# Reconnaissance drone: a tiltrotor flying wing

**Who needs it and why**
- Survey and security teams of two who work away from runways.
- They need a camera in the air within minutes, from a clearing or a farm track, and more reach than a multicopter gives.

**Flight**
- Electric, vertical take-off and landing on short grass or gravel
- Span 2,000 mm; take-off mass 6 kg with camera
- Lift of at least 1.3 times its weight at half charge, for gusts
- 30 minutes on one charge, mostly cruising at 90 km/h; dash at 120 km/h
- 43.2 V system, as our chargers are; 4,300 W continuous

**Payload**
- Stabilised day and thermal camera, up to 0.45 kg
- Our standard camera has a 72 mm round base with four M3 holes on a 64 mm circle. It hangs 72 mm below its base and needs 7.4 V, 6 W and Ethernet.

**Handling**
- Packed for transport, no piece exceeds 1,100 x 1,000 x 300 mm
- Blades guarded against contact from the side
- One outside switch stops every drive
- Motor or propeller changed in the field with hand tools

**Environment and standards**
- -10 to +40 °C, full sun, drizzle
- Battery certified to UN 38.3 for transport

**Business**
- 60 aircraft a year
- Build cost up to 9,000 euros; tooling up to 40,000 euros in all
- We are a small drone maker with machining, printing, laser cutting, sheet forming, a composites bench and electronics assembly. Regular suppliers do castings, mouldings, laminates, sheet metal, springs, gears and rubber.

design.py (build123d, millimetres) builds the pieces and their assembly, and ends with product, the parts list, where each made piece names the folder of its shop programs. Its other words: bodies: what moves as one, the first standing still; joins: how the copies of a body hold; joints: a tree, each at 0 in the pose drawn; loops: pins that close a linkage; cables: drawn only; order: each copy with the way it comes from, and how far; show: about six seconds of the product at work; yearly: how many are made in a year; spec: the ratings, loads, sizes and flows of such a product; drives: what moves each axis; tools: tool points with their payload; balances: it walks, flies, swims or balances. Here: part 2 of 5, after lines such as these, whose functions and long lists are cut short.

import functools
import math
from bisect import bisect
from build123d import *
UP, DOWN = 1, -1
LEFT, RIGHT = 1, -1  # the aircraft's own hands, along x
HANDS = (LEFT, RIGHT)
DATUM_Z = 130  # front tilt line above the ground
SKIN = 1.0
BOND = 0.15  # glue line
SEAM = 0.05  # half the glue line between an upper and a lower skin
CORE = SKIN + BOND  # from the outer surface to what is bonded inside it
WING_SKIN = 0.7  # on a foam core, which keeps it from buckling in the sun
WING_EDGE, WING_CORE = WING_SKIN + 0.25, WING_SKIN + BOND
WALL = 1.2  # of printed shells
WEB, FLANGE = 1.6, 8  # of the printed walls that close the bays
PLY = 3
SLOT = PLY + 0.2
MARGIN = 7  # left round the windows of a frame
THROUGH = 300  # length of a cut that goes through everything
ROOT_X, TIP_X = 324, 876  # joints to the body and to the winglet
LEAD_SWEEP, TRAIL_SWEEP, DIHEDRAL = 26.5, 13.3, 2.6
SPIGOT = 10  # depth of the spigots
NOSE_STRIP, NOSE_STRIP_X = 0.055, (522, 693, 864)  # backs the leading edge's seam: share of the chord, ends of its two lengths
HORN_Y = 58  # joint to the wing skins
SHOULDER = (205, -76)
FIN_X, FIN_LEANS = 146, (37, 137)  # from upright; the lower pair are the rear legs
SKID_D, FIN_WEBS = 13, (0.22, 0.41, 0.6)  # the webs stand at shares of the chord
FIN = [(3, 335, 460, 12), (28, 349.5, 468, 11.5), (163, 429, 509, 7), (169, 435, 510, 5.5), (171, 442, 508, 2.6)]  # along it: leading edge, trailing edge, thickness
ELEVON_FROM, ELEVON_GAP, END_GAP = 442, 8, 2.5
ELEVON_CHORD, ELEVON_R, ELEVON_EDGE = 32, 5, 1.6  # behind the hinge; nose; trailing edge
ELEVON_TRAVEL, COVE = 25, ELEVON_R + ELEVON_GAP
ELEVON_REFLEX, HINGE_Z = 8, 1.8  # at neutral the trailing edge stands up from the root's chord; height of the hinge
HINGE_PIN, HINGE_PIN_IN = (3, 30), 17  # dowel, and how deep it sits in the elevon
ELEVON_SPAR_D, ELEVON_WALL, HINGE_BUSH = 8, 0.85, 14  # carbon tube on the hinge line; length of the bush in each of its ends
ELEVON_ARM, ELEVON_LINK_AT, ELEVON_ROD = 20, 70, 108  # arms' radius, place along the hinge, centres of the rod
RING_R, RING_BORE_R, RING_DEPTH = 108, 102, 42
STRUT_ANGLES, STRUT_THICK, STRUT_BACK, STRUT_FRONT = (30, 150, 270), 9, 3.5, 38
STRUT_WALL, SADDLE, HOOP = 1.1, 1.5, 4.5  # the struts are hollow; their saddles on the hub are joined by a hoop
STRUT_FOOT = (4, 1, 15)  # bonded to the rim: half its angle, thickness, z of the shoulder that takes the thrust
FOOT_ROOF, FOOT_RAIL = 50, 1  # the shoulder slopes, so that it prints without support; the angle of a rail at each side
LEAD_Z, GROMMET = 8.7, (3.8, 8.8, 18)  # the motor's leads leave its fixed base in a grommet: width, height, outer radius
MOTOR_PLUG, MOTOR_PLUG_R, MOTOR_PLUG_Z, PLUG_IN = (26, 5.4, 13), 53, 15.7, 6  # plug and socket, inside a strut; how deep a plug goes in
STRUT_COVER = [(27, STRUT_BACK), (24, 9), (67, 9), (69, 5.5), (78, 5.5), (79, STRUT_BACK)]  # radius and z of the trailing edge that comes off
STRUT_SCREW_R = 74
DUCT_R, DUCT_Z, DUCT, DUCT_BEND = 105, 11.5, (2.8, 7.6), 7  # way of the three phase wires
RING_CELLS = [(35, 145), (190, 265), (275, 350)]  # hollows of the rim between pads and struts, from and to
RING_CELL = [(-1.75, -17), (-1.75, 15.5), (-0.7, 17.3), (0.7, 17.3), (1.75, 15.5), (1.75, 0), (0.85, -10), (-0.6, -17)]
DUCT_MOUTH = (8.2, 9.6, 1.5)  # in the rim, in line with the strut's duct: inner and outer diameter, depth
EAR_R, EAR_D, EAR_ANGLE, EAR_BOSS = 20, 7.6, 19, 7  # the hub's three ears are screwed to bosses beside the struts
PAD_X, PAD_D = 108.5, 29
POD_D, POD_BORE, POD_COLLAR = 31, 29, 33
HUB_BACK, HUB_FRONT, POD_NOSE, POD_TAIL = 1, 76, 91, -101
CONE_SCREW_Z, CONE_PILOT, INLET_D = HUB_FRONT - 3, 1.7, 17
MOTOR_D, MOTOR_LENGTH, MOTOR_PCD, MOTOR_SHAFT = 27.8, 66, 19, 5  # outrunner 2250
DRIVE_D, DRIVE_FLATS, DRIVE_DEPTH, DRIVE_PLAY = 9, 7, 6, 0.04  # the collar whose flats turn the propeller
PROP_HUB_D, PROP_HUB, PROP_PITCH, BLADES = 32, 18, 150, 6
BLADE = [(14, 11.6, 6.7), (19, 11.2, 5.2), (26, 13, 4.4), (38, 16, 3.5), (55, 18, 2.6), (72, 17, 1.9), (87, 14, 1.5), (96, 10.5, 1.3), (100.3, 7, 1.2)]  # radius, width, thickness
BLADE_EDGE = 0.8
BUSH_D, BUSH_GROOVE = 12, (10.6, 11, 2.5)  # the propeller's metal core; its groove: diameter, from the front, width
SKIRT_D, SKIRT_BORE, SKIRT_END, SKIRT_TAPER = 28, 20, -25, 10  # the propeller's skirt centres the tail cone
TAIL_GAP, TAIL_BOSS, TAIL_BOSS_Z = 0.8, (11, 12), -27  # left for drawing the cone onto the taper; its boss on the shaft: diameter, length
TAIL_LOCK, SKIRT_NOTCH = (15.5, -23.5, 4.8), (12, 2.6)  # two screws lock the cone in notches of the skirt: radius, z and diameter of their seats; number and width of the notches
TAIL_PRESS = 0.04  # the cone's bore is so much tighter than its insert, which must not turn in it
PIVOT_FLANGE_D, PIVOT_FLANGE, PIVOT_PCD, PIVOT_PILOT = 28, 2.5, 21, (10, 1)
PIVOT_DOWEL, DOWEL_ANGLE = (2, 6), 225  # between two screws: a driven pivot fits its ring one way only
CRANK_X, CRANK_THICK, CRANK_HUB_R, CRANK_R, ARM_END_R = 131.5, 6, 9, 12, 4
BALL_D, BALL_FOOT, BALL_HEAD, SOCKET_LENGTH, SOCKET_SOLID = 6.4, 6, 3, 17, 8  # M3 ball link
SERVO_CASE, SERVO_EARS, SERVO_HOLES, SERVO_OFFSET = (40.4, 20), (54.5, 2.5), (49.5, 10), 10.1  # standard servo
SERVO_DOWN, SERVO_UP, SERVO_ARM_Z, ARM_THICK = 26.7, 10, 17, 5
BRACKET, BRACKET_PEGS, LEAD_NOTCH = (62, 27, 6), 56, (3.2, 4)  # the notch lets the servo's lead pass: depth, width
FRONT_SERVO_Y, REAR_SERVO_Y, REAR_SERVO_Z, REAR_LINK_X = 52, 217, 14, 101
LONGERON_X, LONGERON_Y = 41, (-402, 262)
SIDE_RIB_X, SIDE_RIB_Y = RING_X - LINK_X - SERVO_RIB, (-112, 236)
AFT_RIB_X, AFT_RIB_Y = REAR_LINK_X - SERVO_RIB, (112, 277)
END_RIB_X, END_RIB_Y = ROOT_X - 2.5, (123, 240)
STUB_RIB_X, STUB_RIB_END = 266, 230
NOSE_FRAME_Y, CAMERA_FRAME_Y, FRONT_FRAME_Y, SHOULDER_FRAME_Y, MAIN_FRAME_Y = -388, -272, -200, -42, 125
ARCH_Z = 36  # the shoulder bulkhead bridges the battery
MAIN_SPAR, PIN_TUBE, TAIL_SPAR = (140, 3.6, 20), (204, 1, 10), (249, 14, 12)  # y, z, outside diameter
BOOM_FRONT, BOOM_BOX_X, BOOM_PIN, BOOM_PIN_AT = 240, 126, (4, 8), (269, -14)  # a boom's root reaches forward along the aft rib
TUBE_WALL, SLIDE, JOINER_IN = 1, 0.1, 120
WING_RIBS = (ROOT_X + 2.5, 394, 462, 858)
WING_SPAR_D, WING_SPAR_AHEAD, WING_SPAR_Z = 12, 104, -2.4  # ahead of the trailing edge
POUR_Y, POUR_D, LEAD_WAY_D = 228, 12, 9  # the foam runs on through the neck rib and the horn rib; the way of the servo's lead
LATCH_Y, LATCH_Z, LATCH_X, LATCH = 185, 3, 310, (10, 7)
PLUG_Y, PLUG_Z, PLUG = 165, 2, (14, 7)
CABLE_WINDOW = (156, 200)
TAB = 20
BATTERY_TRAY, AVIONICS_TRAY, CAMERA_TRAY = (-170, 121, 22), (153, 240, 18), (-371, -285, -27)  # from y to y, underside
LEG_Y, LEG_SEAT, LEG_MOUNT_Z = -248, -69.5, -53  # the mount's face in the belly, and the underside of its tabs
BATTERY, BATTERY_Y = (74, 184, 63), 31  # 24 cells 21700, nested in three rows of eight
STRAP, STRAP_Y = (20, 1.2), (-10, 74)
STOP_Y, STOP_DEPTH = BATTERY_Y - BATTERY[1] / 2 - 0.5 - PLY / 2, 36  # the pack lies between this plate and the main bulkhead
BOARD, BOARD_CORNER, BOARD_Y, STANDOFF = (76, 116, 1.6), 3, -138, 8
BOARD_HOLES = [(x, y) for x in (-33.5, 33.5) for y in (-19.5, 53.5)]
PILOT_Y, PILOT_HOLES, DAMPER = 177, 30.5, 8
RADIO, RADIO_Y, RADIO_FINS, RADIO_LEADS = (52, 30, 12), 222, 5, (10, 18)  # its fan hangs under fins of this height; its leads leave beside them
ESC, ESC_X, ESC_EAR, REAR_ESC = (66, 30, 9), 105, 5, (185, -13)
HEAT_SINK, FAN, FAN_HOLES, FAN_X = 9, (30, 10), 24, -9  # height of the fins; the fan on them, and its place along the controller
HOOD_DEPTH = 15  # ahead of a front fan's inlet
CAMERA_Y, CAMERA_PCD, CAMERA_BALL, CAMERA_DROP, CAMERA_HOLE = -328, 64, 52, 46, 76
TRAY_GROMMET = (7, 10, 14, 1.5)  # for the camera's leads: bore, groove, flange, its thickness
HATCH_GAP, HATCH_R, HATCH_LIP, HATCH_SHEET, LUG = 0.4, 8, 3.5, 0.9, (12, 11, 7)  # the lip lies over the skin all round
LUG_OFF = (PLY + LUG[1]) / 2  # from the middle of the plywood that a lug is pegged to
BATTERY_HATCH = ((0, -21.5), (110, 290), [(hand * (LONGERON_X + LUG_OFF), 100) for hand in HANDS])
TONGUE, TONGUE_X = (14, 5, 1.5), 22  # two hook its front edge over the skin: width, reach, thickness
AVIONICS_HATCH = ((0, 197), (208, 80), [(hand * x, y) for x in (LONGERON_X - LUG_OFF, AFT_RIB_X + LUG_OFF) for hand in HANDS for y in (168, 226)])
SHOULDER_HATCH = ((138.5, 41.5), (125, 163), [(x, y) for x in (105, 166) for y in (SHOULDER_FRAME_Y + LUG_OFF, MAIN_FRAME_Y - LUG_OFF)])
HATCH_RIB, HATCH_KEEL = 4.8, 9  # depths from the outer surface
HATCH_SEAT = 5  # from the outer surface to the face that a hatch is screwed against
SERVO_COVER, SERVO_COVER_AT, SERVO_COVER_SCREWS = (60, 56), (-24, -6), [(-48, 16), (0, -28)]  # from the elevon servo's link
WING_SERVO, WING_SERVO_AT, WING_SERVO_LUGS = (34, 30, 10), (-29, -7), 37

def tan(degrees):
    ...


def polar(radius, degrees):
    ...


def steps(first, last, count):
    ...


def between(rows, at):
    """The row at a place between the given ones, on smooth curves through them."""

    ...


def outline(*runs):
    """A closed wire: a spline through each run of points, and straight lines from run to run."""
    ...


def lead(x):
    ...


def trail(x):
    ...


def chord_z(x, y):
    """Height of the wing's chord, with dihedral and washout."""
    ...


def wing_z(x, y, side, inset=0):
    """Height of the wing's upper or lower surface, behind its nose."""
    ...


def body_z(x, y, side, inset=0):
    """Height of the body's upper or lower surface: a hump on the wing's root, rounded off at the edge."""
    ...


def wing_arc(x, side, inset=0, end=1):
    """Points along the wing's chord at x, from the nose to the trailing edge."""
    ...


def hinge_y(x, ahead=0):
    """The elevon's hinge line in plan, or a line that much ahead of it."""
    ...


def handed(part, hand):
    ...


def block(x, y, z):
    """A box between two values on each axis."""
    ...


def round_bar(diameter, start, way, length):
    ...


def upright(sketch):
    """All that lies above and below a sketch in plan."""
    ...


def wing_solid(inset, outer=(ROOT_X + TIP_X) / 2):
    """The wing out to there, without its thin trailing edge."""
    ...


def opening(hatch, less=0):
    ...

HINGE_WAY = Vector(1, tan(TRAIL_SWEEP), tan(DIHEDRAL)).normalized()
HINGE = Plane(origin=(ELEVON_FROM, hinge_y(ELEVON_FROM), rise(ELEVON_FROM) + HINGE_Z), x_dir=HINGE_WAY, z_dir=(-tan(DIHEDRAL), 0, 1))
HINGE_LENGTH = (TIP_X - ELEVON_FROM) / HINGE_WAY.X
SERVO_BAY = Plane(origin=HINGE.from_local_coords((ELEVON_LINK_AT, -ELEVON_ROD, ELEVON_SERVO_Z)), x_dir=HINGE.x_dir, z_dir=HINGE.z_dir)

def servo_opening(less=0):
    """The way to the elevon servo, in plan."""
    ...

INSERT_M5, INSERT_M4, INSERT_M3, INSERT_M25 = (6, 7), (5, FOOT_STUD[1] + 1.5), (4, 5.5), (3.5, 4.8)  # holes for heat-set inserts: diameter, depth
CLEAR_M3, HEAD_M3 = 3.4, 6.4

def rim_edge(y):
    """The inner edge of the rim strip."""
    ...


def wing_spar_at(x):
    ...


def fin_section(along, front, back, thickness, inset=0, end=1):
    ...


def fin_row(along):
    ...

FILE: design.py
def make_fin():
    """Its section is symmetric, so it serves in all four places."""
    with BuildPart() as hollow:
        add(Solid.make_loft([fin_section(*fin_row(along), inset=SKIN, end=0.78) for along in (FIN[1][0] - 1, FIN[2][0] - 4)]))
        with BuildSketch(Plane.YZ):  # webs keep the skins from buckling at a landing
            for share in FIN_WEBS:
                root, tip = (Vector(front + share * (back - front), along) for along, front, back, _ in (fin_row(FIN[1][0] + 1.5 * SPIGOT + 1), FIN[2]))
                Polygon(root, root + Vector(WALL, 0), tip + Vector(WALL, 0), tip, align=None)
        extrude(amount=FIN[0][3], both=True, mode=Mode.SUBTRACT)
    with BuildPart() as fin:
        add(Solid.make_loft([fin_section(*row) for row in (fin_row(FIN[1][0] + 0.1), *FIN[2:])], ruled=True))
        add(hollow.part, mode=Mode.SUBTRACT)
    return fin.part


def make_skid():
    """A wearing shoe on the tip of a lower fin."""
    along = (DATUM_Z - SKID_D / 2) / -math.cos(math.radians(FIN_LEANS[1]))
    _, front, back, _ = FIN[2]
    with BuildPart() as skid:
        with Locations(Location((0, (front + back) / 2 + 2, along), (90, 0, 0))):
            Cylinder(SKID_D / 2, back - front + 6)
        fillet(skid.edges().filter_by(GeomType.CIRCLE), SKID_D / 2 - 1.5)
        split(bisect_by=Plane.XY.offset(along - 4), keep=Keep.TOP)
        add(Solid.make_loft([fin_section(*fin_row(s), inset=-BOND) for s in (along - SKID_D, FIN[-1][0] + BOND)]), mode=Mode.SUBTRACT)
    return skid.part


ELEVON_LENGTH = HINGE_LENGTH - 2 * END_GAP
ELEVON_CELL, ELEVON_SPAR_IN = (5, 23), 1.2  # the hollow, from and to, behind the hinge; the spar ends this far inside


def elevon_half(aft):
    return ELEVON_R + (ELEVON_EDGE / 2 - ELEVON_R) * aft / ELEVON_CHORD


def elevon_profile():
    with BuildSketch() as profile:
        with BuildLine():
            nose = ThreePointArc((0, ELEVON_R), (-ELEVON_R, 0), (0, -ELEVON_R))
            Polyline(nose @ 1, (ELEVON_CHORD, -ELEVON_EDGE / 2), (ELEVON_CHORD, ELEVON_EDGE / 2), nose @ 0)
        make_face()
        Circle((ELEVON_SPAR_D + BOND) / 2, mode=Mode.SUBTRACT)
        first, last = ELEVON_CELL
        Polygon(*[(y, side * (elevon_half(y) - ELEVON_WALL)) for y, side in ((first, DOWN), (last, DOWN), (last, UP), (first, UP))], align=None, mode=Mode.SUBTRACT)
    return profile.sketch


def make_elevon():
    """Two of these lengths, with their ends along the airflow, are bonded on the spar; turned over they serve on the right."""
    length, skew = ELEVON_LENGTH / 2, tan(TRAIL_SWEEP) * 2 * ELEVON_CHORD  # in halves for the powder bed
    with BuildPart() as elevon:
        with BuildSketch(Plane.YZ.offset(-ELEVON_CHORD)):
            add(elevon_profile())
        extrude(amount=length + 2 * ELEVON_CHORD)
        with BuildSketch():
            Polygon((-skew, -2 * ELEVON_CHORD), (length - skew, -2 * ELEVON_CHORD), (length + skew, 2 * ELEVON_CHORD), (skew, 2 * ELEVON_CHORD), align=None)
        extrude(amount=ELEVON_CHORD, both=True, mode=Mode.INTERSECT)
    return elevon.part


def make_hinge_bush():
    """Carries a hinge pin in the end of the elevon's spar."""
    with BuildPart() as bush:
        Cylinder((ELEVON_SPAR_D - 2 * TUBE_WALL - BOND) / 2, HINGE_BUSH, align=(Align.CENTER, Align.CENTER, Align.MIN))
        chamfer(bush.edges().group_by(Axis.Z)[0], 0.4)
        Hole((HINGE_PIN[0] + 0.1) / 2)
    return bush.part


# ---------------------------------------------------------------- Ring and rotor


def strut_section(radius, front, thickness, inset=0):
    back, chord = STRUT_BACK + inset, front - STRUT_BACK - 2.4 * inset
    side = [(0.26, 0), (0.41, 0.18), (0.5, 0.45), (0.46, 0.7), (0.28, 0.92)]  # shares of thickness and chord, from the back
    points = [(radius, (thickness - 2 * inset) * t, back + chord * c) for t, c in side]
    return outline([*points, (radius, 0, back + chord), *[(x, -y, z) for x, y, z in points[::-1]]])


def duct_z(angle):
    """The wire duct runs back from the strut to the pivot."""
    t = min(max((angle - 6) / 19, 0), 1)
    return DUCT_Z * t * t * (3 - 2 * t)


MOUTH = Plane(origin=(RING_R - DUCT_MOUTH[2], 0, DUCT_Z), z_dir=(1, 0, 0))
EARS = [polar(EAR_R, EAR_ANGLE + angle - STRUT_ANGLES[0]) for angle in STRUT_ANGLES]


STRUT = [(POD_D / 2 - 1, STRUT_FRONT, STRUT_THICK), (RING_BORE_R - 8, RING_DEPTH / 2 + 2, STRUT_THICK), (RING_BORE_R + 1, RING_DEPTH / 2 - 3, STRUT_THICK + 4)]  # radius, front, thickness
DOWEL_AT = polar(PIVOT_PCD / 2, DOWEL_ANGLE)


def sector(radii, half_angle, z, roof=0):
    """A piece of a hoop, to both sides of x; its top rises inward by the angle of its roof."""
    with BuildPart() as part:
        with BuildSketch(Plane.XZ.rotated((0, 0, -half_angle))):
            Polygon((radii[0], z[0]), (radii[1], z[0]), (radii[1], z[1]), (radii[0], z[1] + (radii[1] - radii[0]) * tan(roof)), align=None)
        revolve(axis=Axis.Z, revolution_arc=2 * half_angle)
    return part.part


def strut(hollow_from, hollow_to):
    """Along x, from its saddle on the motor hub to its foot in the rim."""
    half_angle, foot, shoulder = STRUT_FOOT
    bore, sole = POD_D / 2 + BOND, RING_BORE_R - BOND
    with BuildPart() as part:
        add(Solid.make_loft([strut_section(*row) for row in STRUT], ruled=True))
        add(sector((sole - foot, RING_R), 2 * half_angle, (0, STRUT_FRONT)), mode=Mode.SUBTRACT)
        add(sector((sole - foot, sole), half_angle, (STRUT_BACK, shoulder), FOOT_ROOF))
        add(sector((bore - 1, bore + SADDLE), 24, (STRUT_BACK, STRUT_FRONT - HOOP + 1)))
        add(Solid.make_loft([strut_section(r, *between(STRUT[:2], r), STRUT_WALL) for r in (hollow_from, hollow_to)], ruled=True), mode=Mode.SUBTRACT)
        add(block((bore - 1, EAR_R + 3), (0.3 - STRUT_THICK / 2, STRUT_THICK / 2 - 0.3), (STRUT_BACK, STRUT_BACK + EAR_BOSS)))
        add(round_bar(EAR_D, (*EARS[0], STRUT_BACK), (0, 0, 1), EAR_BOSS))
        add(round_bar(INSERT_M25[0], (*EARS[0], STRUT_BACK), (0, 0, 1), INSERT_M25[1]), mode=Mode.SUBTRACT)
    return part.part


def duct_bend():
    """From a strut along x into the rim, toward -y."""
    start = DUCT_R - DUCT_BEND - 0.2
    with BuildPart() as bend:
        with BuildSketch(Plane(origin=(start, 0, DUCT_Z), x_dir=(0, 1, 0), z_dir=(1, 0, 0))):
            Rectangle(*DUCT)
        revolve(axis=Axis((start, -DUCT_BEND, 0), (0, 0, -1)), revolution_arc=94)
    return bend.part


PLUG_ENDS = [MOTOR_PLUG_R + way * MOTOR_PLUG[0] / 2 for way in (-1, 1)]
LEAD_RUN = [(MOTOR_D / 2, LEAD_Z), (GROMMET[2] + 2, LEAD_Z), (PLUG_ENDS[0] - 3, MOTOR_PLUG_Z), (PLUG_ENDS[0], MOTOR_PLUG_Z)]  # radius and z, from the motor to its plug
DUCT_RUN = [(PLUG_ENDS[1], MOTOR_PLUG_Z), (STRUT_COVER[-1][0], MOTOR_PLUG_Z), (DUCT_R - 2 * DUCT_BEND, DUCT_Z), (DUCT_R, DUCT_Z)]  # from the socket to the rim


@functools.cache
def wired_strut():
    """Holds the motor's plug. It has a bend to each side, so that it serves whichever pivot takes the wires."""
    with BuildPart() as part:
        add(strut(GROMMET[2] + 1, PLUG_ENDS[0] - 4))
        with BuildSketch(Plane.XZ):
            way = LEAD_RUN + DUCT_RUN
            Polygon(*[(r, z - DUCT[1] / 2) for r, z in way], *[(r, z + DUCT[1] / 2) for r, z in way[::-1]], align=None)
        extrude(amount=DUCT[0] / 2, both=True, mode=Mode.SUBTRACT)
        add([duct_bend(), duct_bend().mirror(Plane.XZ)], mode=Mode.SUBTRACT)
        with Locations((MOTOR_PLUG_R - PLUG_IN / 2, 0, MOTOR_PLUG_Z)):  # with room to draw the plug
            Box(MOTOR_PLUG[0] + PLUG_IN + 2 * BOND, MOTOR_PLUG[1] + 2 * BOND, 2 * (MOTOR_PLUG_Z - STRUT_COVER[1][1]), mode=Mode.SUBTRACT)
        add(round_bar(CONE_PILOT, (STRUT_SCREW_R, 0, STRUT_BACK), (0, 0, 1), 7.3), mode=Mode.SUBTRACT)
    return part.part


def strut_cover_room(play=0):
    """Its ends slant, so that one screw holds both."""
    (first, _), *_, (last, _) = STRUT_COVER
    with BuildPart() as room:
        with BuildSketch(Plane.XZ):
            Polygon((first + play, 0), *[(r + math.copysign(play, MOTOR_PLUG_R - r), z) for r, z in STRUT_COVER], (last - play, 0), align=None)
        extrude(amount=STRUT_THICK, both=True)
    return room.part


def make_spider():
    """Three struts of sintered nylon, which bears the motor's heat; z as in the ring, the wired strut along x."""
    bore, plain, lead_top = POD_D / 2 + BOND, strut(POD_D / 2 - 2, STRUT[1][0] - 1), LEAD_Z + GROMMET[1] / 2 + 0.1
    with BuildPart() as spider:
        add(wired_strut() - strut_cover_room())
        add([plain.rotate(Axis.Z, angle - STRUT_ANGLES[0]) for angle in STRUT_ANGLES[1:]])
        add(round_bar(2 * (bore + SADDLE - 0.2), (0, 0, STRUT_FRONT + 0.2), (0, 0, -1), HOOP))
        Cylinder(bore, THROUGH, mode=Mode.SUBTRACT)
        add(block((POD_BORE / 2 + 0.2, bore + 1), (0.2 - LEAD_SLOT / 2, LEAD_SLOT / 2 - 0.2), (lead_top, STRUT_FRONT - 1)))  # keys the hub, and keeps the leads down in its slot
        add(block((0, GROMMET[2] + 0.3), (-GROMMET[0] / 2 - 0.2, GROMMET[0] / 2 + 0.2), (0, lead_top)), mode=Mode.SUBTRACT)
        add(block((0, STRUT_COVER[0][0] + 1), (-DUCT[0] / 2, DUCT[0] / 2), (0, LEAD_Z + 1)), mode=Mode.SUBTRACT)  # the leads drop in as the hub slides home
    return spider.part


def make_strut_cover():
    """The trailing edge of the wired strut; its stop keeps the motor's plug in the socket."""
    r, z = PLUG_ENDS[0] - 0.1, STRUT_COVER[1][1]
    with BuildPart() as cover:
        add(wired_strut())
        add(strut_cover_room(0.2), mode=Mode.INTERSECT)
        with BuildSketch(Plane.XZ):
            Polygon((r - 3.4, z - 1), (r, z - 1), (r, z + 0.3), (r - 1.4, z + 2.4), (r - 3.4, z + 2.4), align=None)
        extrude(amount=MOTOR_PLUG[1] / 2 - 0.5, both=True)
        add(round_bar(HUB_SCREW_HOLE, (STRUT_SCREW_R, 0, 0), (0, 0, 1), LEAD_Z), mode=Mode.SUBTRACT)
    return cover.part


def make_ring():
    """The spider slides into three seats from behind. The phase wires are pushed through its strut and out of the rim, then along the rim to the pad."""
    half, (half_angle, foot, shoulder) = RING_DEPTH / 2, STRUT_FOOT
    with BuildPart() as duct:
        add(block((RING_BORE_R - 2, DUCT_R), (-DUCT_BEND - 1, DUCT[0] / 2), (DUCT_Z - DUCT[1] / 2, DUCT_Z + DUCT[1] / 2 - 0.1)) & sector((RING_BORE_R - 1, DUCT_R), half_angle, (0, half)))
        add(duct_bend())
        add(block((RING_BORE_R - 2, RING_R - 1), (-DUCT[0] / 2, DUCT[0] / 2), (DUCT_Z - DUCT[1] / 2, DUCT_Z + DUCT[1] / 2)))
        with Locations(MOUTH):
            Cone(DUCT_MOUTH[0] / 2, DUCT_MOUTH[1] / 2, DUCT_MOUTH[2] + 0.1, align=(Align.CENTER, Align.CENTER, Align.MIN))
    rim = [outline(*[[(*polar(DUCT_R + r * (DUCT[0] + 0.1) / 2, a), duct_z(a) + z * (DUCT[1] + 0.1) / 2)] for r, z in ((-1, -1), (1, -1), (1, 1), (-1, 1))]) for a in steps(0, 27, 9)]
    way = duct.part.rotate(Axis.Z, STRUT_ANGLES[0]) + Solid.make_loft(rim, ruled=True)
    with BuildPart() as seat:  # for a strut's foot
        with BuildSketch(Plane.XZ.rotated((0, 0, -half_angle - FOOT_RAIL))):
            Polygon((RING_BORE_R - foot, STRUT_BACK), (RING_BORE_R + foot, STRUT_BACK - 2 * foot * tan(FOOT_ROOF)), (RING_BORE_R + foot, half - 2.5), (RING_BORE_R - foot, half - 3.5), align=None)
        revolve(axis=Axis.Z, revolution_arc=2 * (half_angle + FOOT_RAIL))
        add(sector((RING_BORE_R - 2 * foot, RING_BORE_R), half_angle + 0.1, (0, shoulder), FOOT_ROOF), mode=Mode.SUBTRACT)
    with BuildPart() as ring:
        with BuildSketch(Plane.XZ):
            with BuildLine():
                Polyline((RING_R, 0), (RING_R, half - 6))
                ThreePointArc((RING_R, 0), (RING_R - 0.9, -half / 2), (RING_BORE_R + 2.2, -half))
                Polyline((RING_BORE_R + 2.2, -half), (RING_BORE_R, -half), (RING_BORE_R, half - 6))
                EllipticalCenterArc((DUCT_R, half - 6), RING_R - DUCT_R, 6, start_angle=0, arc_size=180)
            make_face()
        revolve(axis=Axis.Z)
        for first, last in RING_CELLS:  # roofed so that they print without support
            with BuildSketch(Plane.XZ.rotated((0, 0, first))):
                Polygon(*[(DUCT_R + r, z) for r, z in RING_CELL], align=None)
            revolve(axis=Axis.Z, revolution_arc=last - first, mode=Mode.SUBTRACT)
        add([seat.part.rotate(Axis.Z, angle) for angle in STRUT_ANGLES])
        for hand in HANDS:
            pad = Plane(origin=(hand * PAD_X, 0, 0), x_dir=(0, 1, 1), z_dir=(hand, 0, 0))
            with BuildSketch(pad):
                Circle(PAD_D / 2)
            extrude(amount=RING_BORE_R + 0.5 - PAD_X)
            with BuildSketch(pad):
                Circle((PIVOT_PILOT[0] + 0.3) / 2)
            extrude(amount=DUCT_R - 1.6 - PAD_X, mode=Mode.SUBTRACT)
            with BuildSketch(pad):
                with PolarLocations(PIVOT_PCD / 2, 4):
                    Circle(INSERT_M25[0] / 2)
            extrude(amount=-INSERT_M25[1], mode=Mode.SUBTRACT)
            with BuildSketch(pad):
                with Locations(DOWEL_AT):
                    Circle(PIVOT_DOWEL[0] / 2 + 0.15)
            extrude(amount=PIVOT_FLANGE - PIVOT_DOWEL[1] - 0.8, mode=Mode.SUBTRACT)
        add([way, way.mirror(Plane.YZ)], mode=Mode.SUBTRACT)
    return ring.part


def make_duct_plug():
    """Closes the duct's mouth, flush with the rim."""
    with BuildPart() as plug:
        Cone((DUCT_MOUTH[0] - BOND) / 2, (DUCT_MOUTH[1] - 2 * BOND) / 2, DUCT_MOUTH[2] - 0.1, align=(Align.CENTER, Align.CENTER, Align.MIN))
    return plug.part


HUB_SHAFT_HOLE, HUB_SCREW_HOLE, LEAD_SLOT, LEAD_SLOT_Z = 10, 2.4, 4, LEAD_Z - GROMMET[1] / 2 - 0.1
HUB_VENT, HUB_VENT_Z, HUB_VENT_ANGLES = 12, (11.5, 26), (60, 180, 300)  # between the struts, where the propeller sucks
FLANGE_HOLE, FLANGE_SINK = 2.7, 5.6  # for ISO 10642 M2.5
HUB_SINK = 6.72  # for ISO 10642 M3


def hub_flange():
    with BuildSketch() as flange:
        Circle(POD_COLLAR / 2)
        with PolarLocations(EAR_R / 2, len(EARS), EAR_ANGLE):
            SlotCenterToCenter(EAR_R, EAR_D)
        fillet([v for v in flange.vertices() if abs(math.hypot(v.X, v.Y) - POD_COLLAR / 2) < 0.01 and min(math.dist((v.X, v.Y), ear) for ear in EARS) < EAR_D], 3.3)
    return flange.sketch


def make_motor_hub():
    """A vented cup for the motor, which slides in with its grommet in the slot along x."""
    with BuildPart() as hub:
        with BuildSketch(Plane.XY.offset(HUB_BACK)):
            add(hub_flange())
        extrude(amount=STRUT_BACK - HUB_BACK)
        with BuildSketch(Plane.XZ):
            Polygon((POD_D / 2, STRUT_BACK), (POD_D / 2, HUB_FRONT - 0.3), (POD_D / 2 - 0.3, HUB_FRONT), (POD_BORE / 2, HUB_FRONT), (POD_BORE / 2, STRUT_BACK), align=None)
        revolve(axis=Axis.Z)
        with Locations(Plane.XY.offset(HUB_BACK).reverse()):
            Hole(HUB_SHAFT_HOLE / 2, 3)
            with PolarLocations(MOTOR_PCD / 2, 4, 45):
                CounterSinkHole(CLEAR_M3 / 2, HUB_SINK / 2, 3, 90)
        with Locations([Location((x, y, HUB_BACK), (180, 0, 0)) for x, y in EARS]):
            CounterSinkHole(FLANGE_HOLE / 2, FLANGE_SINK / 2, 3, 90)
        for angle in HUB_VENT_ANGLES:
            add([round_bar(HUB_VENT, (0, 0, z), (*polar(1, angle), 0), POD_D) for z in HUB_VENT_Z], mode=Mode.SUBTRACT)
        with BuildSketch(Plane.YZ):
            with Locations((0, LEAD_SLOT_Z + HUB_FRONT / 2)):
                SlotOverall(HUB_FRONT, LEAD_SLOT, rotation=90)
        extrude(amount=POD_D, mode=Mode.SUBTRACT)
        add(round_bar(HUB_SCREW_HOLE, (0, -POD_D, CONE_SCREW_Z), (0, 1, 0), 2 * POD_D), mode=Mode.SUBTRACT)
    return hub.part


def make_nose_cone():
    length, spigot = POD_NOSE - HUB_FRONT, 2 * CONE_SCREW_Z - HUB_FRONT
    with BuildPart() as cone:
        with BuildSketch(Plane.XZ):
            with Locations((0, HUB_FRONT)):
                Ellipse(POD_D / 2, length)
                Ellipse(POD_D / 2 - WALL, length - WALL, mode=Mode.SUBTRACT)
                Rectangle(POD_D, 2 * length, align=(Align.MIN, Align.MIN), mode=Mode.INTERSECT)
            Polygon((POD_BORE / 2 - 5, spigot), (POD_BORE / 2 - 0.6, spigot), (POD_BORE / 2 - 0.1, spigot + 0.5), (POD_BORE / 2 - 0.1, HUB_FRONT + 3), (POD_BORE / 2 - 5, HUB_FRONT), align=None)
            Rectangle(INLET_D, THROUGH, mode=Mode.SUBTRACT)  # inlet for the motor's cooling air
        revolve(axis=Axis.Z)
        add(round_bar(CONE_PILOT, (0, -POD_D, CONE_SCREW_Z), (0, 1, 0), 2 * POD_D), mode=Mode.SUBTRACT)
    return cone.part


PROP_WALL, DRAFT = 2.5, 0.8


def skirt_r(z):
    return SKIRT_D / 2 + (z + PROP_HUB) * tan(SKIRT_TAPER)


def make_tail_cone():
    """It turns with the propeller. Screwed onto the motor's shaft, it is drawn on the skirt's taper, and so runs true at every fitting."""
    r, length, mouth, seat_end = PROP_HUB_D / 2 - 0.1, POD_TAIL + PROP_HUB, -PROP_HUB - TAIL_GAP, SKIRT_END - 0.5
    shape = [(0.95, 0.26), (0.83, 0.5), (0.6, 0.75), (0.33, 0.92), (0.1, 0.992)]  # shares of radius and length
    boss_end = TAIL_BOSS_Z - TAIL_BOSS[1]
    with BuildPart() as web:
        with BuildSketch(Plane.XZ):
            Polygon((INSERT_M5[0] / 2 + 1, TAIL_BOSS_Z - 2), (r - 0.9, TAIL_BOSS_Z - 2), (r - 1.4, boss_end + 1), (INSERT_M5[0] / 2 + 1, boss_end + 1), align=None)
        extrude(amount=WALL / 2, both=True)
    with BuildPart() as cone:
        with BuildSketch(Plane.XZ):
            with BuildLine():
                outer = Spline((r, mouth), *[(r * a, -PROP_HUB + length * b) for a, b in shape], (0, POD_TAIL))
                inner = Spline((r - WALL - 0.3, seat_end - 1.5), *[(r * a - WALL, -PROP_HUB + length * b) for a, b in shape[:4]])
                Polyline(outer @ 0, (skirt_r(mouth), mouth), (skirt_r(seat_end), seat_end), inner @ 0)
                Polyline(inner @ 1, (0, (inner @ 1).Y), outer @ 1)
            make_face()
        revolve(axis=Axis.Z)
        with PolarLocations(0, 3):
            add(web.part)
        add(tube(TAIL_BOSS[0], INSERT_M5[0] - TAIL_PRESS, TAIL_BOSS[1], boss_end))
        seat_r, lock_z, seat_d = TAIL_LOCK
        add(round_bar(CONE_PILOT, (-PROP_HUB_D, 0, lock_z), (1, 0, 0), 2 * PROP_HUB_D), mode=Mode.SUBTRACT)
        add([round_bar(seat_d, (side * seat_r, 0, lock_z), (side, 0, 0), WALL) for side in HANDS], mode=Mode.SUBTRACT)
    return cone.part


def blade_z(radius, across):
    """The chord of a blade, at that distance ahead of its middle."""
    return -PROP_HUB / 2 + across * min(PROP_PITCH / (2 * math.pi * radius), 1.1)


def blade_section(radius, width, thickness):
    shape = [(u, math.sin(math.pi * u**0.7)) for u in steps(0, 1, 8)]  # from the leading edge
    lower, upper = ([(radius, width * (0.5 - u), blade_z(radius, width * (0.5 - u)) + side * BLADE_EDGE / 2 + share * (thickness - BLADE_EDGE) * t) for u, t in shape]
                    for side, share in ((DOWN, -0.1), (UP, 0.9)))
    return outline(lower, upper[::-1])


def make_propeller_bush():
    """Moulded into the propeller. The nut clamps it on the motor's collar, whose flats drive its slot."""
    groove, front, width = BUSH_GROOVE
    with BuildPart() as bush:
        Cylinder(BUSH_D / 2, PROP_HUB, align=(Align.CENTER, Align.CENTER, Align.MAX))
        with BuildSketch(Plane.XY.offset(-front)):
            Circle(BUSH_D)
            Circle(groove / 2, mode=Mode.SUBTRACT)
        extrude(amount=-width, mode=Mode.SUBTRACT)
        Hole(MOTOR_SHAFT / 2)
        Box(DRIVE_FLATS + DRIVE_PLAY, THROUGH, 2 * DRIVE_DEPTH, mode=Mode.SUBTRACT)
    return bush.part


@functools.cache
def propeller():
    """Six blades, flared into a cored hub; it turns anticlockwise, seen from ahead. The plastic fills the bush's groove and the ends of its slot."""
    r, skirt, boss, floor = PROP_HUB_D / 2 - 0.1, SKIRT_D / 2, BUSH_D / 2 + PROP_WALL, PROP_WALL - PROP_HUB
    lean, skirt_lean = PROP_HUB * tan(DRAFT), (-PROP_HUB - SKIRT_END) * tan(DRAFT)
    blade = Solid.make_loft([blade_section(*row) for row in BLADE])
    count, width = SKIRT_NOTCH
    top, end = TAIL_LOCK[1] + width / 2, SKIRT_END - 1
    flare = (top - end) * tan(DRAFT)
    with BuildPart() as notches:  # two opposite ones, open to the rear, for the tail cone's screws
        with BuildSketch(Plane.YZ):
            Polygon((-width / 2, top), (width / 2, top), (width / 2 + flare, end), (-width / 2 - flare, end), align=None)
        extrude(amount=SKIRT_D, both=True)
    with BuildPart() as prop:
        with BuildSketch(Plane.XZ) as hub:
            Polygon((DRIVE_D / 2 + 0.3, 0), (boss, 0), (boss + lean, floor), (r - PROP_WALL, floor), (r + lean - PROP_WALL, 0), (r + lean, 0), (r, -PROP_HUB), (skirt, -PROP_HUB),
                    (skirt_r(SKIRT_END), SKIRT_END), (SKIRT_BORE / 2 + skirt_lean, SKIRT_END), (SKIRT_BORE / 2, -PROP_HUB), (DRIVE_D / 2 + 0.2, -PROP_HUB), align=None)
            fillet(hub.vertices().filter_by_position(Axis.Y, floor - 0.1, floor + 0.1), PROP_WALL / 2)
        revolve(axis=Axis.Z)
        add([blade.rotate(Axis.Z, k * 360 / BLADES) for k in range(BLADES)])
        add(make_propeller_bush(), mode=Mode.SUBTRACT)
        add([notches.part.rotate(Axis.Z, k * 360 / count) for k in range(count // 2)], mode=Mode.SUBTRACT)
    return prop.part


def make_left_propeller():
    return propeller()


def make_right_propeller():
    return handed(propeller(), RIGHT)


# ---------------------------------------------------------------- Plywood frame

FACES = (-PLY / 2, PLY / 2)


def across(y):
    """The room between the shells along a bulkhead at y."""
    return lambda x, side: side * min(side * body_z(x, y + d, side, CORE) for d in FACES)


def along(x, height=body_z, core=CORE):
    """The room between the skins along a rib at x."""
    return lambda y, side: side * min(side * height(x + d, y, side, core) for d in FACES)


def frame_outline(room, first, last):
    spots = steps(first, last, max(round((last - first) / 5), 32))
    return Face(outline([(u, room(u, DOWN)) for u in spots], [(u, room(u, UP)) for u in spots[::-1]]))


def frame_window(room, first, last, low=-THROUGH, high=THROUGH, margin=MARGIN):
    corners = [(u, max(room(u, DOWN) + margin, low)) for u in (first, last)] + [(u, min(room(u, UP) - margin, high)) for u in (last, first)]
    with BuildSketch() as window:
        Polygon(*corners, align=None)
        fillet(window.vertices(), min(5, 0.35 * min(edge.length for edge in window.edges())))
    return window.sketch


def lap(x, y):
    """Where a bulkhead and a rib are halved into each other."""
    return (body_z(x, y, UP) + body_z(x, y, DOWN)) / 2


def hatch_seat(x, y, height=body_z):
    return height(x, y, DOWN) + HATCH_SEAT


def peg_z(x, y):
    """Height of the peg of the lug at a hatch's screw."""
    return hatch_seat(x, y) + LUG[2] / 2


def shoulder_pegs(frame):
    return [(x, peg_z(x, y)) for x, y in SHOULDER_HATCH[2] if abs(y - frame) == LUG_OFF]


def rib_pegs(rib_x):
    return [(y, peg_z(x, y), CLEAR_M3) for x, y in BATTERY_HATCH[2] + AVIONICS_HATCH[2] if abs(x - rib_x) == LUG_OFF]

def bulkhead(y, half, crossing, windows=(), holes=(), arch=False):
    """Slotted from below. Windows and holes stand on both sides."""
    room = across(y)
    with BuildPart() as plate:
        with BuildSketch(Plane.XZ):
            add(frame_outline(room, -half, half))
            for hand in HANDS:
                for x in crossing:
                    with Locations((hand * x, lap(x, y))):
                        Rectangle(SLOT, THROUGH, align=(Align.CENTER, Align.MAX), mode=Mode.SUBTRACT)
                for first, last, *limits in windows:
                    add(frame_window(room, *sorted((hand * first, hand * last)), *limits), mode=Mode.SUBTRACT)
                for x, z in holes:
                    with Locations((hand * x, z)):
                        Circle(CLEAR_M3 / 2, mode=Mode.SUBTRACT)
            if arch:
                with Locations((0, ARCH_Z)):
                    Rectangle(2 * LONGERON_X + SLOT, THROUGH, align=(Align.CENTER, Align.MAX), mode=Mode.SUBTRACT)
        extrude(amount=PLY / 2, both=True)
    return plate.part


def make_nose_bulkhead():
    return bulkhead(NOSE_FRAME_Y, rim_edge(NOSE_FRAME_Y - PLY), [LONGERON_X], [(-24, 24)])


def make_camera_bulkhead():
    return bulkhead(CAMERA_FRAME_Y, rim_edge(CAMERA_FRAME_Y - PLY), [LONGERON_X], [(-30, 30, LEG_MOUNT_Z + 12), (49, 63)])


def make_front_bulkhead():
    return bulkhead(FRONT_FRAME_Y, rim_edge(FRONT_FRAME_Y - PLY), [LONGERON_X], [(-32, 32), (46, 64), (70, 88)])


def make_shoulder_bulkhead():
    return bulkhead(SHOULDER_FRAME_Y, SHOULDER[0] - FLANGE, [SIDE_RIB_X], [(46, 71), (86, 122, -20)],
                    [(ESC_X + d * BRACKET_PEGS / 2, 0) for d in (-1, 1)] + shoulder_pegs(SHOULDER_FRAME_Y), arch=True)


def make_main_bulkhead():
    windows = [(-31, 31, -34, 14), (-31, 31, 27), (46, 65), (76, 112, -29), (118, 141), (186, 254), (276, 310)]
    return bulkhead(MAIN_FRAME_Y, END_RIB_X - PLY / 2, [LONGERON_X, AFT_RIB_X, SIDE_RIB_X], windows, shoulder_pegs(MAIN_FRAME_Y))


def rib(room, ends, slots=(), windows=(), holes=(), cutouts=()):
    """Slotted from above. slots: y, z, width; holes: y, z, diameter; cutouts: y, z, width, height, corner."""
    with BuildPart() as plate:
        with BuildSketch(Plane.YZ):
            add(frame_outline(room, *ends))
            for y, z, width in slots:
                with Locations((y, z)):
                    Rectangle(width, THROUGH, align=(Align.CENTER, Align.MIN), mode=Mode.SUBTRACT)
            for window in windows:
                add(frame_window(room, *window), mode=Mode.SUBTRACT)
            for y, z, d in holes:
                with Locations((y, z)):
                    Circle(d / 2, mode=Mode.SUBTRACT)
            for y, z, width, height, corner in cutouts:
                with Locations((y, z)):
                    RectangleRounded(width, height, corner, mode=Mode.SUBTRACT) if corner else Rectangle(width, height, mode=Mode.SUBTRACT)
        extrude(amount=PLY / 2, both=True)
    return plate.part


SPAR_HOLES = [(y, z, d + BOND) for y, z, d in (MAIN_SPAR, PIN_TUBE)]
JOINER_HOLES = [(y, z, d - 2 * TUBE_WALL - SLIDE + BOND) for y, z, d in (MAIN_SPAR, PIN_TUBE)]
TAIL_SPAR_HOLE = (*TAIL_SPAR[:2], TAIL_SPAR[2] + BOND)
TRAY_TABS = {BATTERY_TRAY: (-130, 22, 98), AVIONICS_TRAY: (168, 224), CAMERA_TRAY: (-358, -300)}
STOP_TAB_Z = BATTERY_TRAY[2] - STOP_DEPTH + TAB / 2 + 3


def servo_seat(middle, z, lead_way):
    """Holes and window of a rib that carries a tilt servo, whose lead leaves that way along y."""
    notch = (middle + lead_way * SERVO_CASE[0] / 2, z, 2 * LEAD_NOTCH[0] + 0.8, LEAD_NOTCH[1] + 2, 1)
    return [(middle + d * BRACKET_PEGS / 2, z, CLEAR_M3) for d in (-1, 1)], [(middle, z, SERVO_CASE[0] + 0.8, SERVO_CASE[1] + 0.8, 0.5), notch]


def make_longeron():
    slots = [(y, lap(LONGERON_X, y), SLOT) for y in (NOSE_FRAME_Y, CAMERA_FRAME_Y, FRONT_FRAME_Y, MAIN_FRAME_Y)] + [(SHOULDER_FRAME_Y, ARCH_Z, SLOT)]
    windows = [(-264, -207, -41), (-190, -72, -50, 14), (-54, 26, -46, 14), (34, 112, -38, 14), (*CABLE_WINDOW, -34, 11), (207, 238, -26, 11)]
    windows += [(first, last, 31, THROUGH, 7) for first, last in ((-100, -52), (-32, 38), (46, 112))] + [(-340, -282, -18), (-370, -282, -THROUGH, -33)]
    mortises = [(y, tray[2] + PLY / 2, TAB + 0.2, SLOT, 0) for tray, places in TRAY_TABS.items() for y in places]
    mortises += [(STOP_Y, STOP_TAB_Z, SLOT, TAB + 0.2, 0), (LEG_Y, LEG_MOUNT_Z + PLY / 2, TAB + 0.2, SLOT, 0)]
    return rib(along(LONGERON_X), LONGERON_Y, slots, windows, [SPAR_HOLES[0], TAIL_SPAR_HOLE, *rib_pegs(LONGERON_X)], mortises)


def make_side_rib():
    """Solid on both sides of the front tilt servo, whose rod bends it."""
    holes, window = servo_seat(FRONT_SERVO_Y + SERVO_OFFSET, 0, 1)
    slots = [(y, lap(SIDE_RIB_X, y), SLOT) for y in (SHOULDER_FRAME_Y, MAIN_FRAME_Y)]
    return rib(along(SIDE_RIB_X), SIDE_RIB_Y, slots, [(-105, -49), (-35, 10), CABLE_WINDOW, (206, 229)], SPAR_HOLES[:1] + holes, window)


def make_aft_rib():
    """Carries a boom, and the rear servo on the left or the rear speed controller on the right."""
    holes, window = servo_seat(REAR_SERVO_Y - SERVO_OFFSET, REAR_SERVO_Z, -1)
    holes += [(REAR_ESC[0] + d * BRACKET_PEGS / 2, REAR_ESC[1], CLEAR_M3) for d in (-1, 1)] + [SPAR_HOLES[0], TAIL_SPAR_HOLE, (*BOOM_PIN_AT, BOOM_PIN[0] + BOND), *rib_pegs(AFT_RIB_X)]
    windows = [(158, 174, -1, 20), (135, 172, 27), (119, 148, -THROUGH, -15), (167, 203, -28, -8), (226, 258, -20, -2)]
    return rib(along(AFT_RIB_X), AFT_RIB_Y, [(MAIN_FRAME_Y, lap(AFT_RIB_X, MAIN_FRAME_Y), SLOT)], windows, holes, window)


def make_battery_stop():
    """Tabbed into both longerons; it also shields the power board's edge."""
    with BuildPart() as stop:
        with BuildSketch(Plane.XZ):
            with Locations((0, BATTERY_TRAY[2])):
                Rectangle(2 * LONGERON_X - PLY, STOP_DEPTH, align=(Align.CENTER, Align.MAX))
            with Locations((0, STOP_TAB_Z)):
                Rectangle(2 * LONGERON_X + PLY, TAB)
                RectangleRounded(44, 12, 4, mode=Mode.SUBTRACT)
        extrude(amount=PLY / 2, both=True)
    return stop.part


def make_stub_rib():
    return rib(along(STUB_RIB_X), (MAIN_FRAME_Y + PLY / 2, STUB_RIB_END), holes=[*SPAR_HOLES, (PLUG_Y, PLUG_Z, 12)])


def joint_cutouts(play):
    return [(PLUG_Y, PLUG_Z, PLUG[0] + 0.3, PLUG[1] + 0.3, 0), (LATCH_Y, LATCH_Z, LATCH[0] + play, LATCH[1] + play, 0)]


def make_end_rib():
    return rib(along(END_RIB_X), END_RIB_Y, holes=SPAR_HOLES, cutouts=joint_cutouts(0.6))


def wing_rib(number, front=None, windows=(), holes=()):
    """The spar crosses it at a slant, in an oblong hole. The nose strip sits on its front edge."""
    x = WING_RIBS[number]
    back = trail(x) - 32 if x < ELEVON_FROM else hinge_y(x - PLY / 2, COVE + PLY) - 0.1
    spar, d = wing_spar_at(x), WING_SPAR_D + 0.3
    spar_hole = [(spar.Y, spar.Z, d / HINGE_WAY.X + PLY * tan(TRAIL_SWEEP), d + 0.1, d / 2)]
    windows = [(first, last, -THROUGH, THROUGH, 4.5) for first, last in windows]
    front = front or lead(x) + NOSE_STRIP * (trail(x) - lead(x)) + 1.4
    return rib(along(x, wing_z, WING_CORE), (front, back), (), windows, holes, spar_hole if number else joint_cutouts(0.3))


def make_root_rib():
    return wing_rib(0, END_RIB_Y[0], holes=JOINER_HOLES)


# The elevon servo's lead, from the wing plug through two ribs
LEAD_WAY = [(ROOT_X + 9, PLUG_Y, PLUG_Z), (WING_RIBS[1], 163, 4), (WING_RIBS[2], 160, 4),
            *(tuple(SERVO_BAY.from_local_coords((WING_SERVO_AT[0] - WING_SERVO[0] / 2 - d, WING_SERVO_AT[1]))) for d in (14, 0))]


def pour_hole(number):
    return POUR_Y, chord_z(WING_RIBS[number], POUR_Y) + 1, POUR_D


def make_neck_rib():
    return wing_rib(1, 102, holes=[*JOINER_HOLES, (*LEAD_WAY[1][1:], LEAD_WAY_D), pour_hole(1)])


def make_horn_rib():
    return wing_rib(2, HORN_Y + 8, [(74, 122)], [JOINER_HOLES[0], (*LEAD_WAY[2][1:], LEAD_WAY_D), pour_hole(2)])


def make_tip_rib():
    """The foam is poured in through its windows."""
    return wing_rib(3, windows=[(256, 282), (308, 334)])


COVE_WAY = Vector(1, tan(TRAIL_SWEEP), 0).normalized()
COVE_START = Vector(ELEVON_FROM + 1, hinge_y(ELEVON_FROM + 1, COVE + PLY / 2), 0)


def web_room(start, way):
    def room(u, side):
        at = start + way * u
        return side * min(side * wing_z(at.X, at.Y + d, side, WING_CORE) for d in FACES)

    return room


def make_rear_web():
    """Closes the wing ahead of the elevon."""
    with BuildPart() as web:
        with BuildSketch():
            add(frame_outline(web_room(COVE_START, COVE_WAY), 0, HINGE_LENGTH - 3))
        extrude(amount=PLY / 2, both=True)
    return web.part


def square(middle_y, width, length):
    return [(x * width / 2, middle_y + y * length / 2) for x in (-1, 1) for y in (-1, 1)]


BOARD_POSTS, PILOT_POSTS = [(x, BOARD_Y + y) for x, y in BOARD_HOLES], square(PILOT_Y, PILOT_HOLES, PILOT_HOLES)
CAMERA_POSTS = square(CAMERA_Y, *polar(CAMERA_PCD, 45))


def tray(which, posts, windows=(), straps=(), grommet=False):
    """Tabbed into both longerons. windows: y, width, length."""
    first, last, _ = which
    with BuildPart() as plate:
        with BuildSketch():
            with Locations((0, (first + last) / 2)):
                Rectangle(2 * LONGERON_X - PLY, last - first)
            with Locations([(0, y) for y in TRAY_TABS[which]]):
                Rectangle(2 * LONGERON_X + PLY, TAB)
            with Locations(posts):
                Circle(CLEAR_M3 / 2, mode=Mode.SUBTRACT)
            for y, width, length in windows:
                with Locations((0, y)):
                    RectangleRounded(width, length, 4, mode=Mode.SUBTRACT)
            if grommet:
                with Locations((0, CAMERA_Y)):
                    Circle(TRAY_GROMMET[1] / 2, mode=Mode.SUBTRACT)
            for y in straps:
                with Locations([(hand * (BATTERY[0] / 2 + PLY), y) for hand in HANDS]):
                    Rectangle(2 * PLY, STRAP[0] + 1, mode=Mode.SUBTRACT)
        extrude(amount=PLY)
    return plate.part


def make_battery_tray():
    return tray(BATTERY_TRAY, BOARD_POSTS, [(-122, 54, 80), (-41, 54, 34), (32, 54, 58), (101, 54, 28)], STRAP_Y)


def make_avionics_tray():
    return tray(AVIONICS_TRAY, PILOT_POSTS, [(PILOT_Y, 56, 16), (RADIO_Y, 30, 10)])


def make_camera_tray():
    """It roofs the camera's well."""
    return tray(CAMERA_TRAY, CAMERA_POSTS, grommet=True)


# ---------------------------------------------------------------- Printed fittings


def cover(sheet, solid, shape, screws, height):
    """A piece of the lower skin's form, with a sunk seat for each screw."""
    with BuildPart() as bosses:
        for x, y in screws:
            add(round_bar(9.5, (x, y, hatch_seat(x, y, height)), (0, 0, -1), 2 * HATCH_SEAT))
        add(solid(SKIN / 2), mode=Mode.INTERSECT)
    with BuildPart() as lid:
        add(sheet)
        add(upright(shape), mode=Mode.INTERSECT)
        add(bosses.part)
        for x, y in screws:
            add(round_bar(CLEAR_M3, (x, y, hatch_seat(x, y, height)), (0, 0, -1), 3), mode=Mode.SUBTRACT)
            add(round_bar(HEAD_M3, (x, y, hatch_seat(x, y, height) - 2), (0, 0, -1), 9), mode=Mode.SUBTRACT)
    return lid.part


def belly_patch(which, outer, inner):
    """The belly's form round a hatch, between two depths under its surface."""
    xs, ys = (steps(middle - size / 2 - 6, middle + size / 2 + 6, round(size / 8)) for middle, size in zip(*which[:2]))
    return Solid.make_loft([outline([(x, y, body_z(x, y, DOWN, outer)) for x in xs], [(x, y, body_z(x, y, DOWN, inner)) for x in xs[::-1]]) for y in ys])


def hatch(which, ribs, vents=(), keels=()):
    """A lid that laps the skin, with a rim in the opening and bands under the frames. ribs, and the deeper keels: from (x, y) to (x, y), clear of the frames."""
    screws, outside = which[2], -SEAM - HATCH_SHEET
    with BuildSketch() as shape:
        add(opening(which, -HATCH_LIP))
        for at in vents:
            with Locations(at):
                SlotOverall(26, 3.5, mode=Mode.SUBTRACT)
    with BuildSketch() as rim:
        add(opening(which, HATCH_GAP))
        add(opening(which, HATCH_GAP + 1.5), mode=Mode.SUBTRACT)
        with Locations([(which[0][0], y) for y in {y for _, y in screws if abs(y - which[0][1]) < which[1][1] / 2 - 8}]):
            Rectangle(which[1][0] - 2, 6)
    with BuildPart() as bosses:
        for x, y in screws:
            add(round_bar(9.2, (x, y, hatch_seat(x, y)), (0, 0, -1), 2 * HATCH_SEAT))
        add(belly_patch(which, outside + 0.3, 3 * HATCH_SEAT), mode=Mode.INTERSECT)
    with BuildPart() as lid:
        add(belly_patch(which, outside, -SEAM) & upright(shape.sketch))
        add(belly_patch(which, outside + 0.45, SKIN) & upright(rim.sketch))
        for first, last, deep in [(*ends, HATCH_RIB) for ends in ribs] + [(*ends, HATCH_KEEL) for ends in keels]:
            spots = [Vector(first) + (Vector(last) - Vector(first)) * t for t in steps(0, 1, 12)]
            edge = outline(*([(p.X, p.Y, body_z(p.X, p.Y, DOWN, depth)) for p in run] for depth, run in ((outside + 0.6, spots), (deep, spots[::-1]))))
            extrude(Face(edge), amount=SKIN / 2, both=True)
        add(bosses.part)
        add([round_bar(CLEAR_M3, (x, y, hatch_seat(x, y)), (0, 0, -1), 3) for x, y in screws], mode=Mode.SUBTRACT)
        add([round_bar(HEAD_M3, (x, y, hatch_seat(x, y) - 2), (0, 0, -1), 9) for x, y in screws], mode=Mode.SUBTRACT)
    return lid.part


BATTERY_HATCH_FRONT = BATTERY_HATCH[0][1] - BATTERY_HATCH[1][1] / 2


def make_battery_hatch():
    """It has no vents, as the power board hangs over it. Two tongues hold its front and two thumb screws its back."""
    runs = [(-162, SHOULDER_FRAME_Y - PLY), (SHOULDER_FRAME_Y + PLY, 116)]
    ribs = [((hand * 45, first), (hand * 45, last)) for first, last in runs for hand in HANDS] + [((-38, y), (38, y)) for y in (-100, 0, 100)]
    width, reach, thickness = TONGUE
    with BuildPart() as lid:
        add(hatch(BATTERY_HATCH, ribs, keels=[((hand * TONGUE_X, -164), (hand * TONGUE_X, 116)) for hand in HANDS]))
        for x in (hand * TONGUE_X for hand in HANDS):
            round_it, root = ((x, BATTERY_HATCH_FRONT), (2 * width, 2 * width)), BATTERY_HATCH_FRONT + HATCH_GAP + 0.2
            with BuildPart(mode=Mode.PRIVATE) as tongue:
                add(belly_patch(round_it, -HATCH_SHEET / 2, SKIN + 0.25 + thickness) & block((x - width / 2, x + width / 2), (BATTERY_HATCH_FRONT - reach, root + 3), (-DATUM_Z, 0)))
                add(belly_patch(round_it, -2 * HATCH_SHEET, SKIN + 0.25) & block((-THROUGH, THROUGH), (-THROUGH, root), (-DATUM_Z, 0)), mode=Mode.SUBTRACT)
            add(tongue.part)
    return lid.part


def make_avionics_hatch():
    """Its vents lie outside the aft ribs, by the rear speed controller and away from autopilot and radio."""
    ribs = [((hand * x, 161), (hand * x, 233)) for x in (22, 56, 87) for hand in HANDS] + [((-27, y), (27, y)) for _, y in AVIONICS_HATCH[2][:2]]
    return hatch(AVIONICS_HATCH, ribs, [(hand * 87, y) for hand in HANDS for y in (189, 197, 205)])


@functools.cache
def shoulder_hatch():
    """Its hood leads outside air up to the speed controller's fan; the air leaves by the slots at the back."""
    x, face, half = ESC_X + FAN_X, SHOULDER_FRAME_Y + PLY / 2 + ESC[2] + HEAT_SINK + FAN[1], FAN[0] / 2 + 0.4
    front, back, wall = face - 1, face + HOOD_DEPTH, HATCH_SHEET
    with BuildPart() as hood:
        add(block((x - half - wall, x + half + wall), (front - wall, back + wall), (body_z(x - half, face, DOWN) - 2, half + wall)))
        add(belly_patch(((x, face + HOOD_DEPTH / 2), (2 * FAN[0], 2 * FAN[0])), -HATCH_SHEET / 2, -HOOD_DEPTH), mode=Mode.SUBTRACT)
        add(block((x - half, x + half), (front - wall, face + 2), (-half, THROUGH)), mode=Mode.SUBTRACT)  # passes over the fan and its screws
    with BuildPart() as lid:
        add(hatch(SHOULDER_HATCH, [((u, -36), (u, 119)) for u in (x, 139, 180)], [Location((u + d, 94), 90) for u in (118, 164) for d in (-8, 0, 8)]))
        add(hood.part)
        add([block(sorted((x + side * SKIN, x + side * half)), (front, back), (-DATUM_Z, half)) for side in HANDS], mode=Mode.SUBTRACT)
        add(block((x - half, x + half), (front, back), (body_z(x, face, DOWN) + 2 * HATCH_RIB, half)), mode=Mode.SUBTRACT)
    return lid.part


def make_left_shoulder_hatch():
    return shoulder_hatch()


def make_right_shoulder_hatch():
    return handed(shoulder_hatch(), RIGHT)


def make_hatch_lug():
    """Carries an insert for a hatch's screw, or for a speed controller's. The peg finds a hole in the plywood."""
    with BuildPart() as lug:
        Box(*LUG, align=(Align.CENTER, Align.CENTER, Align.MIN))
        chamfer(lug.edges().filter_by(Axis.Z).group_by(Axis.Y)[-1], 3.5)
        Hole(INSERT_M3[0] / 2)
        with BuildSketch(Plane.XZ.offset(LUG[1] / 2)):
            with Locations((0, LUG[2] / 2)):
                Circle(CLEAR_M3 / 2 - 0.1)
        extrude(amount=PLY - 0.5, taper=2)
    return lug.part


COVER_SCREWS = [tuple(SERVO_BAY.from_local_coords(place))[:2] for place in SERVO_COVER_SCREWS]
WING_SERVO_SCREWS = [(WING_SERVO_AT[0], WING_SERVO_AT[1] + d * WING_SERVO_LUGS / 2) for d in (-1, 1)]
ARM_MIDDLE = -BALL_FOOT - ARM_THICK / 2
SERVO_BAY_TOP, HINGE_BLOCK = 9, (14, 26, 9)  # the block: width, ahead of and behind the hinge


@functools.cache
def servo_cover():
    arm = SERVO_BAY.from_local_coords((ARM_MIDDLE + 0.3, 0, -11))
    with BuildSketch() as shape:
        add(servo_opening(HATCH_GAP))
        with Locations((arm.X, arm.Y)):
            RectangleRounded(ARM_THICK + 2.5, 24, 2, rotation=TRAIL_SWEEP, mode=Mode.SUBTRACT)
    span = shape.sketch.bounding_box()
    patch = Solid.make_loft([outline(wing_arc(x, DOWN), wing_arc(x, DOWN, WING_SKIN + 0.1)[::-1]) for x in steps(span.min.X - 2, span.max.X + 2, 6)])
    return cover(patch, wing_solid, shape.sketch, COVER_SCREWS, wing_z)


@functools.cache
def servo_tray():
    """A rim round the opening, bonded to the lower skin, with a bridge for the servo."""
    with BuildPart() as frame:
        add(upright(servo_opening(-1) - servo_opening(0.6)))
        for x, y in COVER_SCREWS:
            add(round_bar(11.5, (x, y, hatch_seat(x, y, wing_z)), (0, 0, 1), 7))
        with BuildSketch(SERVO_BAY.offset(1)):
            with Locations((WING_SERVO_AT[0], SERVO_COVER_AT[1])):
                Rectangle(9, SERVO_COVER[1])
        extrude(amount=7)
        with Locations(SERVO_BAY):
            with Locations(WING_SERVO_AT):
                Box(WING_SERVO[0], WING_SERVO[1] + 0.6, WING_SERVO[2] + 0.6, mode=Mode.SUBTRACT)
            with Locations(WING_SERVO_SCREWS):
                Cylinder(INSERT_M25[0] / 2, 20, mode=Mode.SUBTRACT)
            with Locations((SERVO_COVER_AT[0] - SERVO_COVER[0] / 2, WING_SERVO_AT[1])):
                Box(6, 10, 8, mode=Mode.SUBTRACT)  # the lead and its plug pass
        for x, y in COVER_SCREWS:
            add(round_bar(INSERT_M3[0], (x, y, hatch_seat(x, y, wing_z)), (0, 0, 1), INSERT_M3[1]), mode=Mode.SUBTRACT)
        add(wing_solid(WING_CORE), mode=Mode.INTERSECT)
        split(bisect_by=SERVO_BAY.offset(SERVO_BAY_TOP), keep=Keep.BOTTOM)
    return frame.part


@functools.cache
def hinge_block():
    with BuildPart() as part:
        add(wing_solid(WING_CORE))
        add(block((ELEVON_FROM - HINGE_BLOCK[0], ELEVON_FROM), (HINGE.origin.Y - HINGE_BLOCK[1], HINGE.origin.Y + HINGE_BLOCK[2]), (-DATUM_Z, DATUM_Z)), mode=Mode.INTERSECT)
        add(round_bar(6, HINGE.from_local_coords((-2, 0)), HINGE_WAY, END_GAP + 1))
        add(round_bar(HINGE_PIN[0] + 0.25, HINGE.from_local_coords((END_GAP, 0)), -HINGE_WAY, 20), mode=Mode.SUBTRACT)
    return part.part


def make_left_servo_cover():
    return servo_cover()


def make_right_servo_cover():
    return handed(servo_cover(), RIGHT)


def make_left_servo_tray():
    return servo_tray()


def make_right_servo_tray():
    return handed(servo_tray(), RIGHT)


def make_left_hinge_block():
    return hinge_block()


def make_right_hinge_block():
    return handed(hinge_block(), RIGHT)


def make_elevon_horn():
    """Its eye hangs plumb under the hinge when the elevon stands at its reflex."""
    *foot, heel = (Vector(y, -elevon_half(y) - BOND / 2 - d).rotate(Axis.Z, ELEVON_REFLEX) for y, d in ((0, 0), (0, WALL), (22, WALL), (22, 0), (18, WALL / 2)))
    with BuildPart() as part:
        with BuildSketch(Plane.YZ):
            Polygon(*foot, align=None)
        extrude(amount=9, both=True)
        with BuildSketch(Plane.YZ):
            Polygon(foot[0], (-ARM_END_R, 2 - ELEVON_ARM), (ARM_END_R, -2 - ELEVON_ARM), heel, align=None)
            with Locations((0, -ELEVON_ARM)):
                Circle(ARM_END_R + 0.6)
                Circle(INSERT_M3[0] / 2, mode=Mode.SUBTRACT)
        extrude(amount=ARM_THICK / 2, both=True)
    return part.part


SERVO_SCREWS = [(x * SERVO_HOLES[0] / 2 - SERVO_OFFSET, y * SERVO_HOLES[1] / 2) for x in (-1, 1) for y in (-1, 1)]


def make_servo_bracket():
    with BuildPart() as bracket:
        with BuildSketch():
            with Locations((-SERVO_OFFSET, 0)):
                RectangleRounded(*BRACKET[:2], 4)
                Rectangle(SERVO_CASE[0] + 0.5, SERVO_CASE[1] + 0.5, mode=Mode.SUBTRACT)
            with Locations((-SERVO_OFFSET - SERVO_CASE[0] / 2, 0)):
                RectangleRounded(2 * LEAD_NOTCH[0] + 0.5, LEAD_NOTCH[1], 1, mode=Mode.SUBTRACT)
            with Locations(SERVO_SCREWS):
                Circle(INSERT_M3[0] / 2, mode=Mode.SUBTRACT)
        extrude(amount=-BRACKET[2])
        with BuildSketch(Plane.XY.offset(-BRACKET[2])):  # pegs locate it in the rib
            with Locations([(d * BRACKET_PEGS / 2 - SERVO_OFFSET, 0) for d in (-1, 1)]):
                Circle(CLEAR_M3 / 2 - 0.1)
        extrude(amount=-PLY, taper=2)
    return bracket.part


LATCH_REACH = WING_RIBS[0] + PLY / 2 - LATCH_X
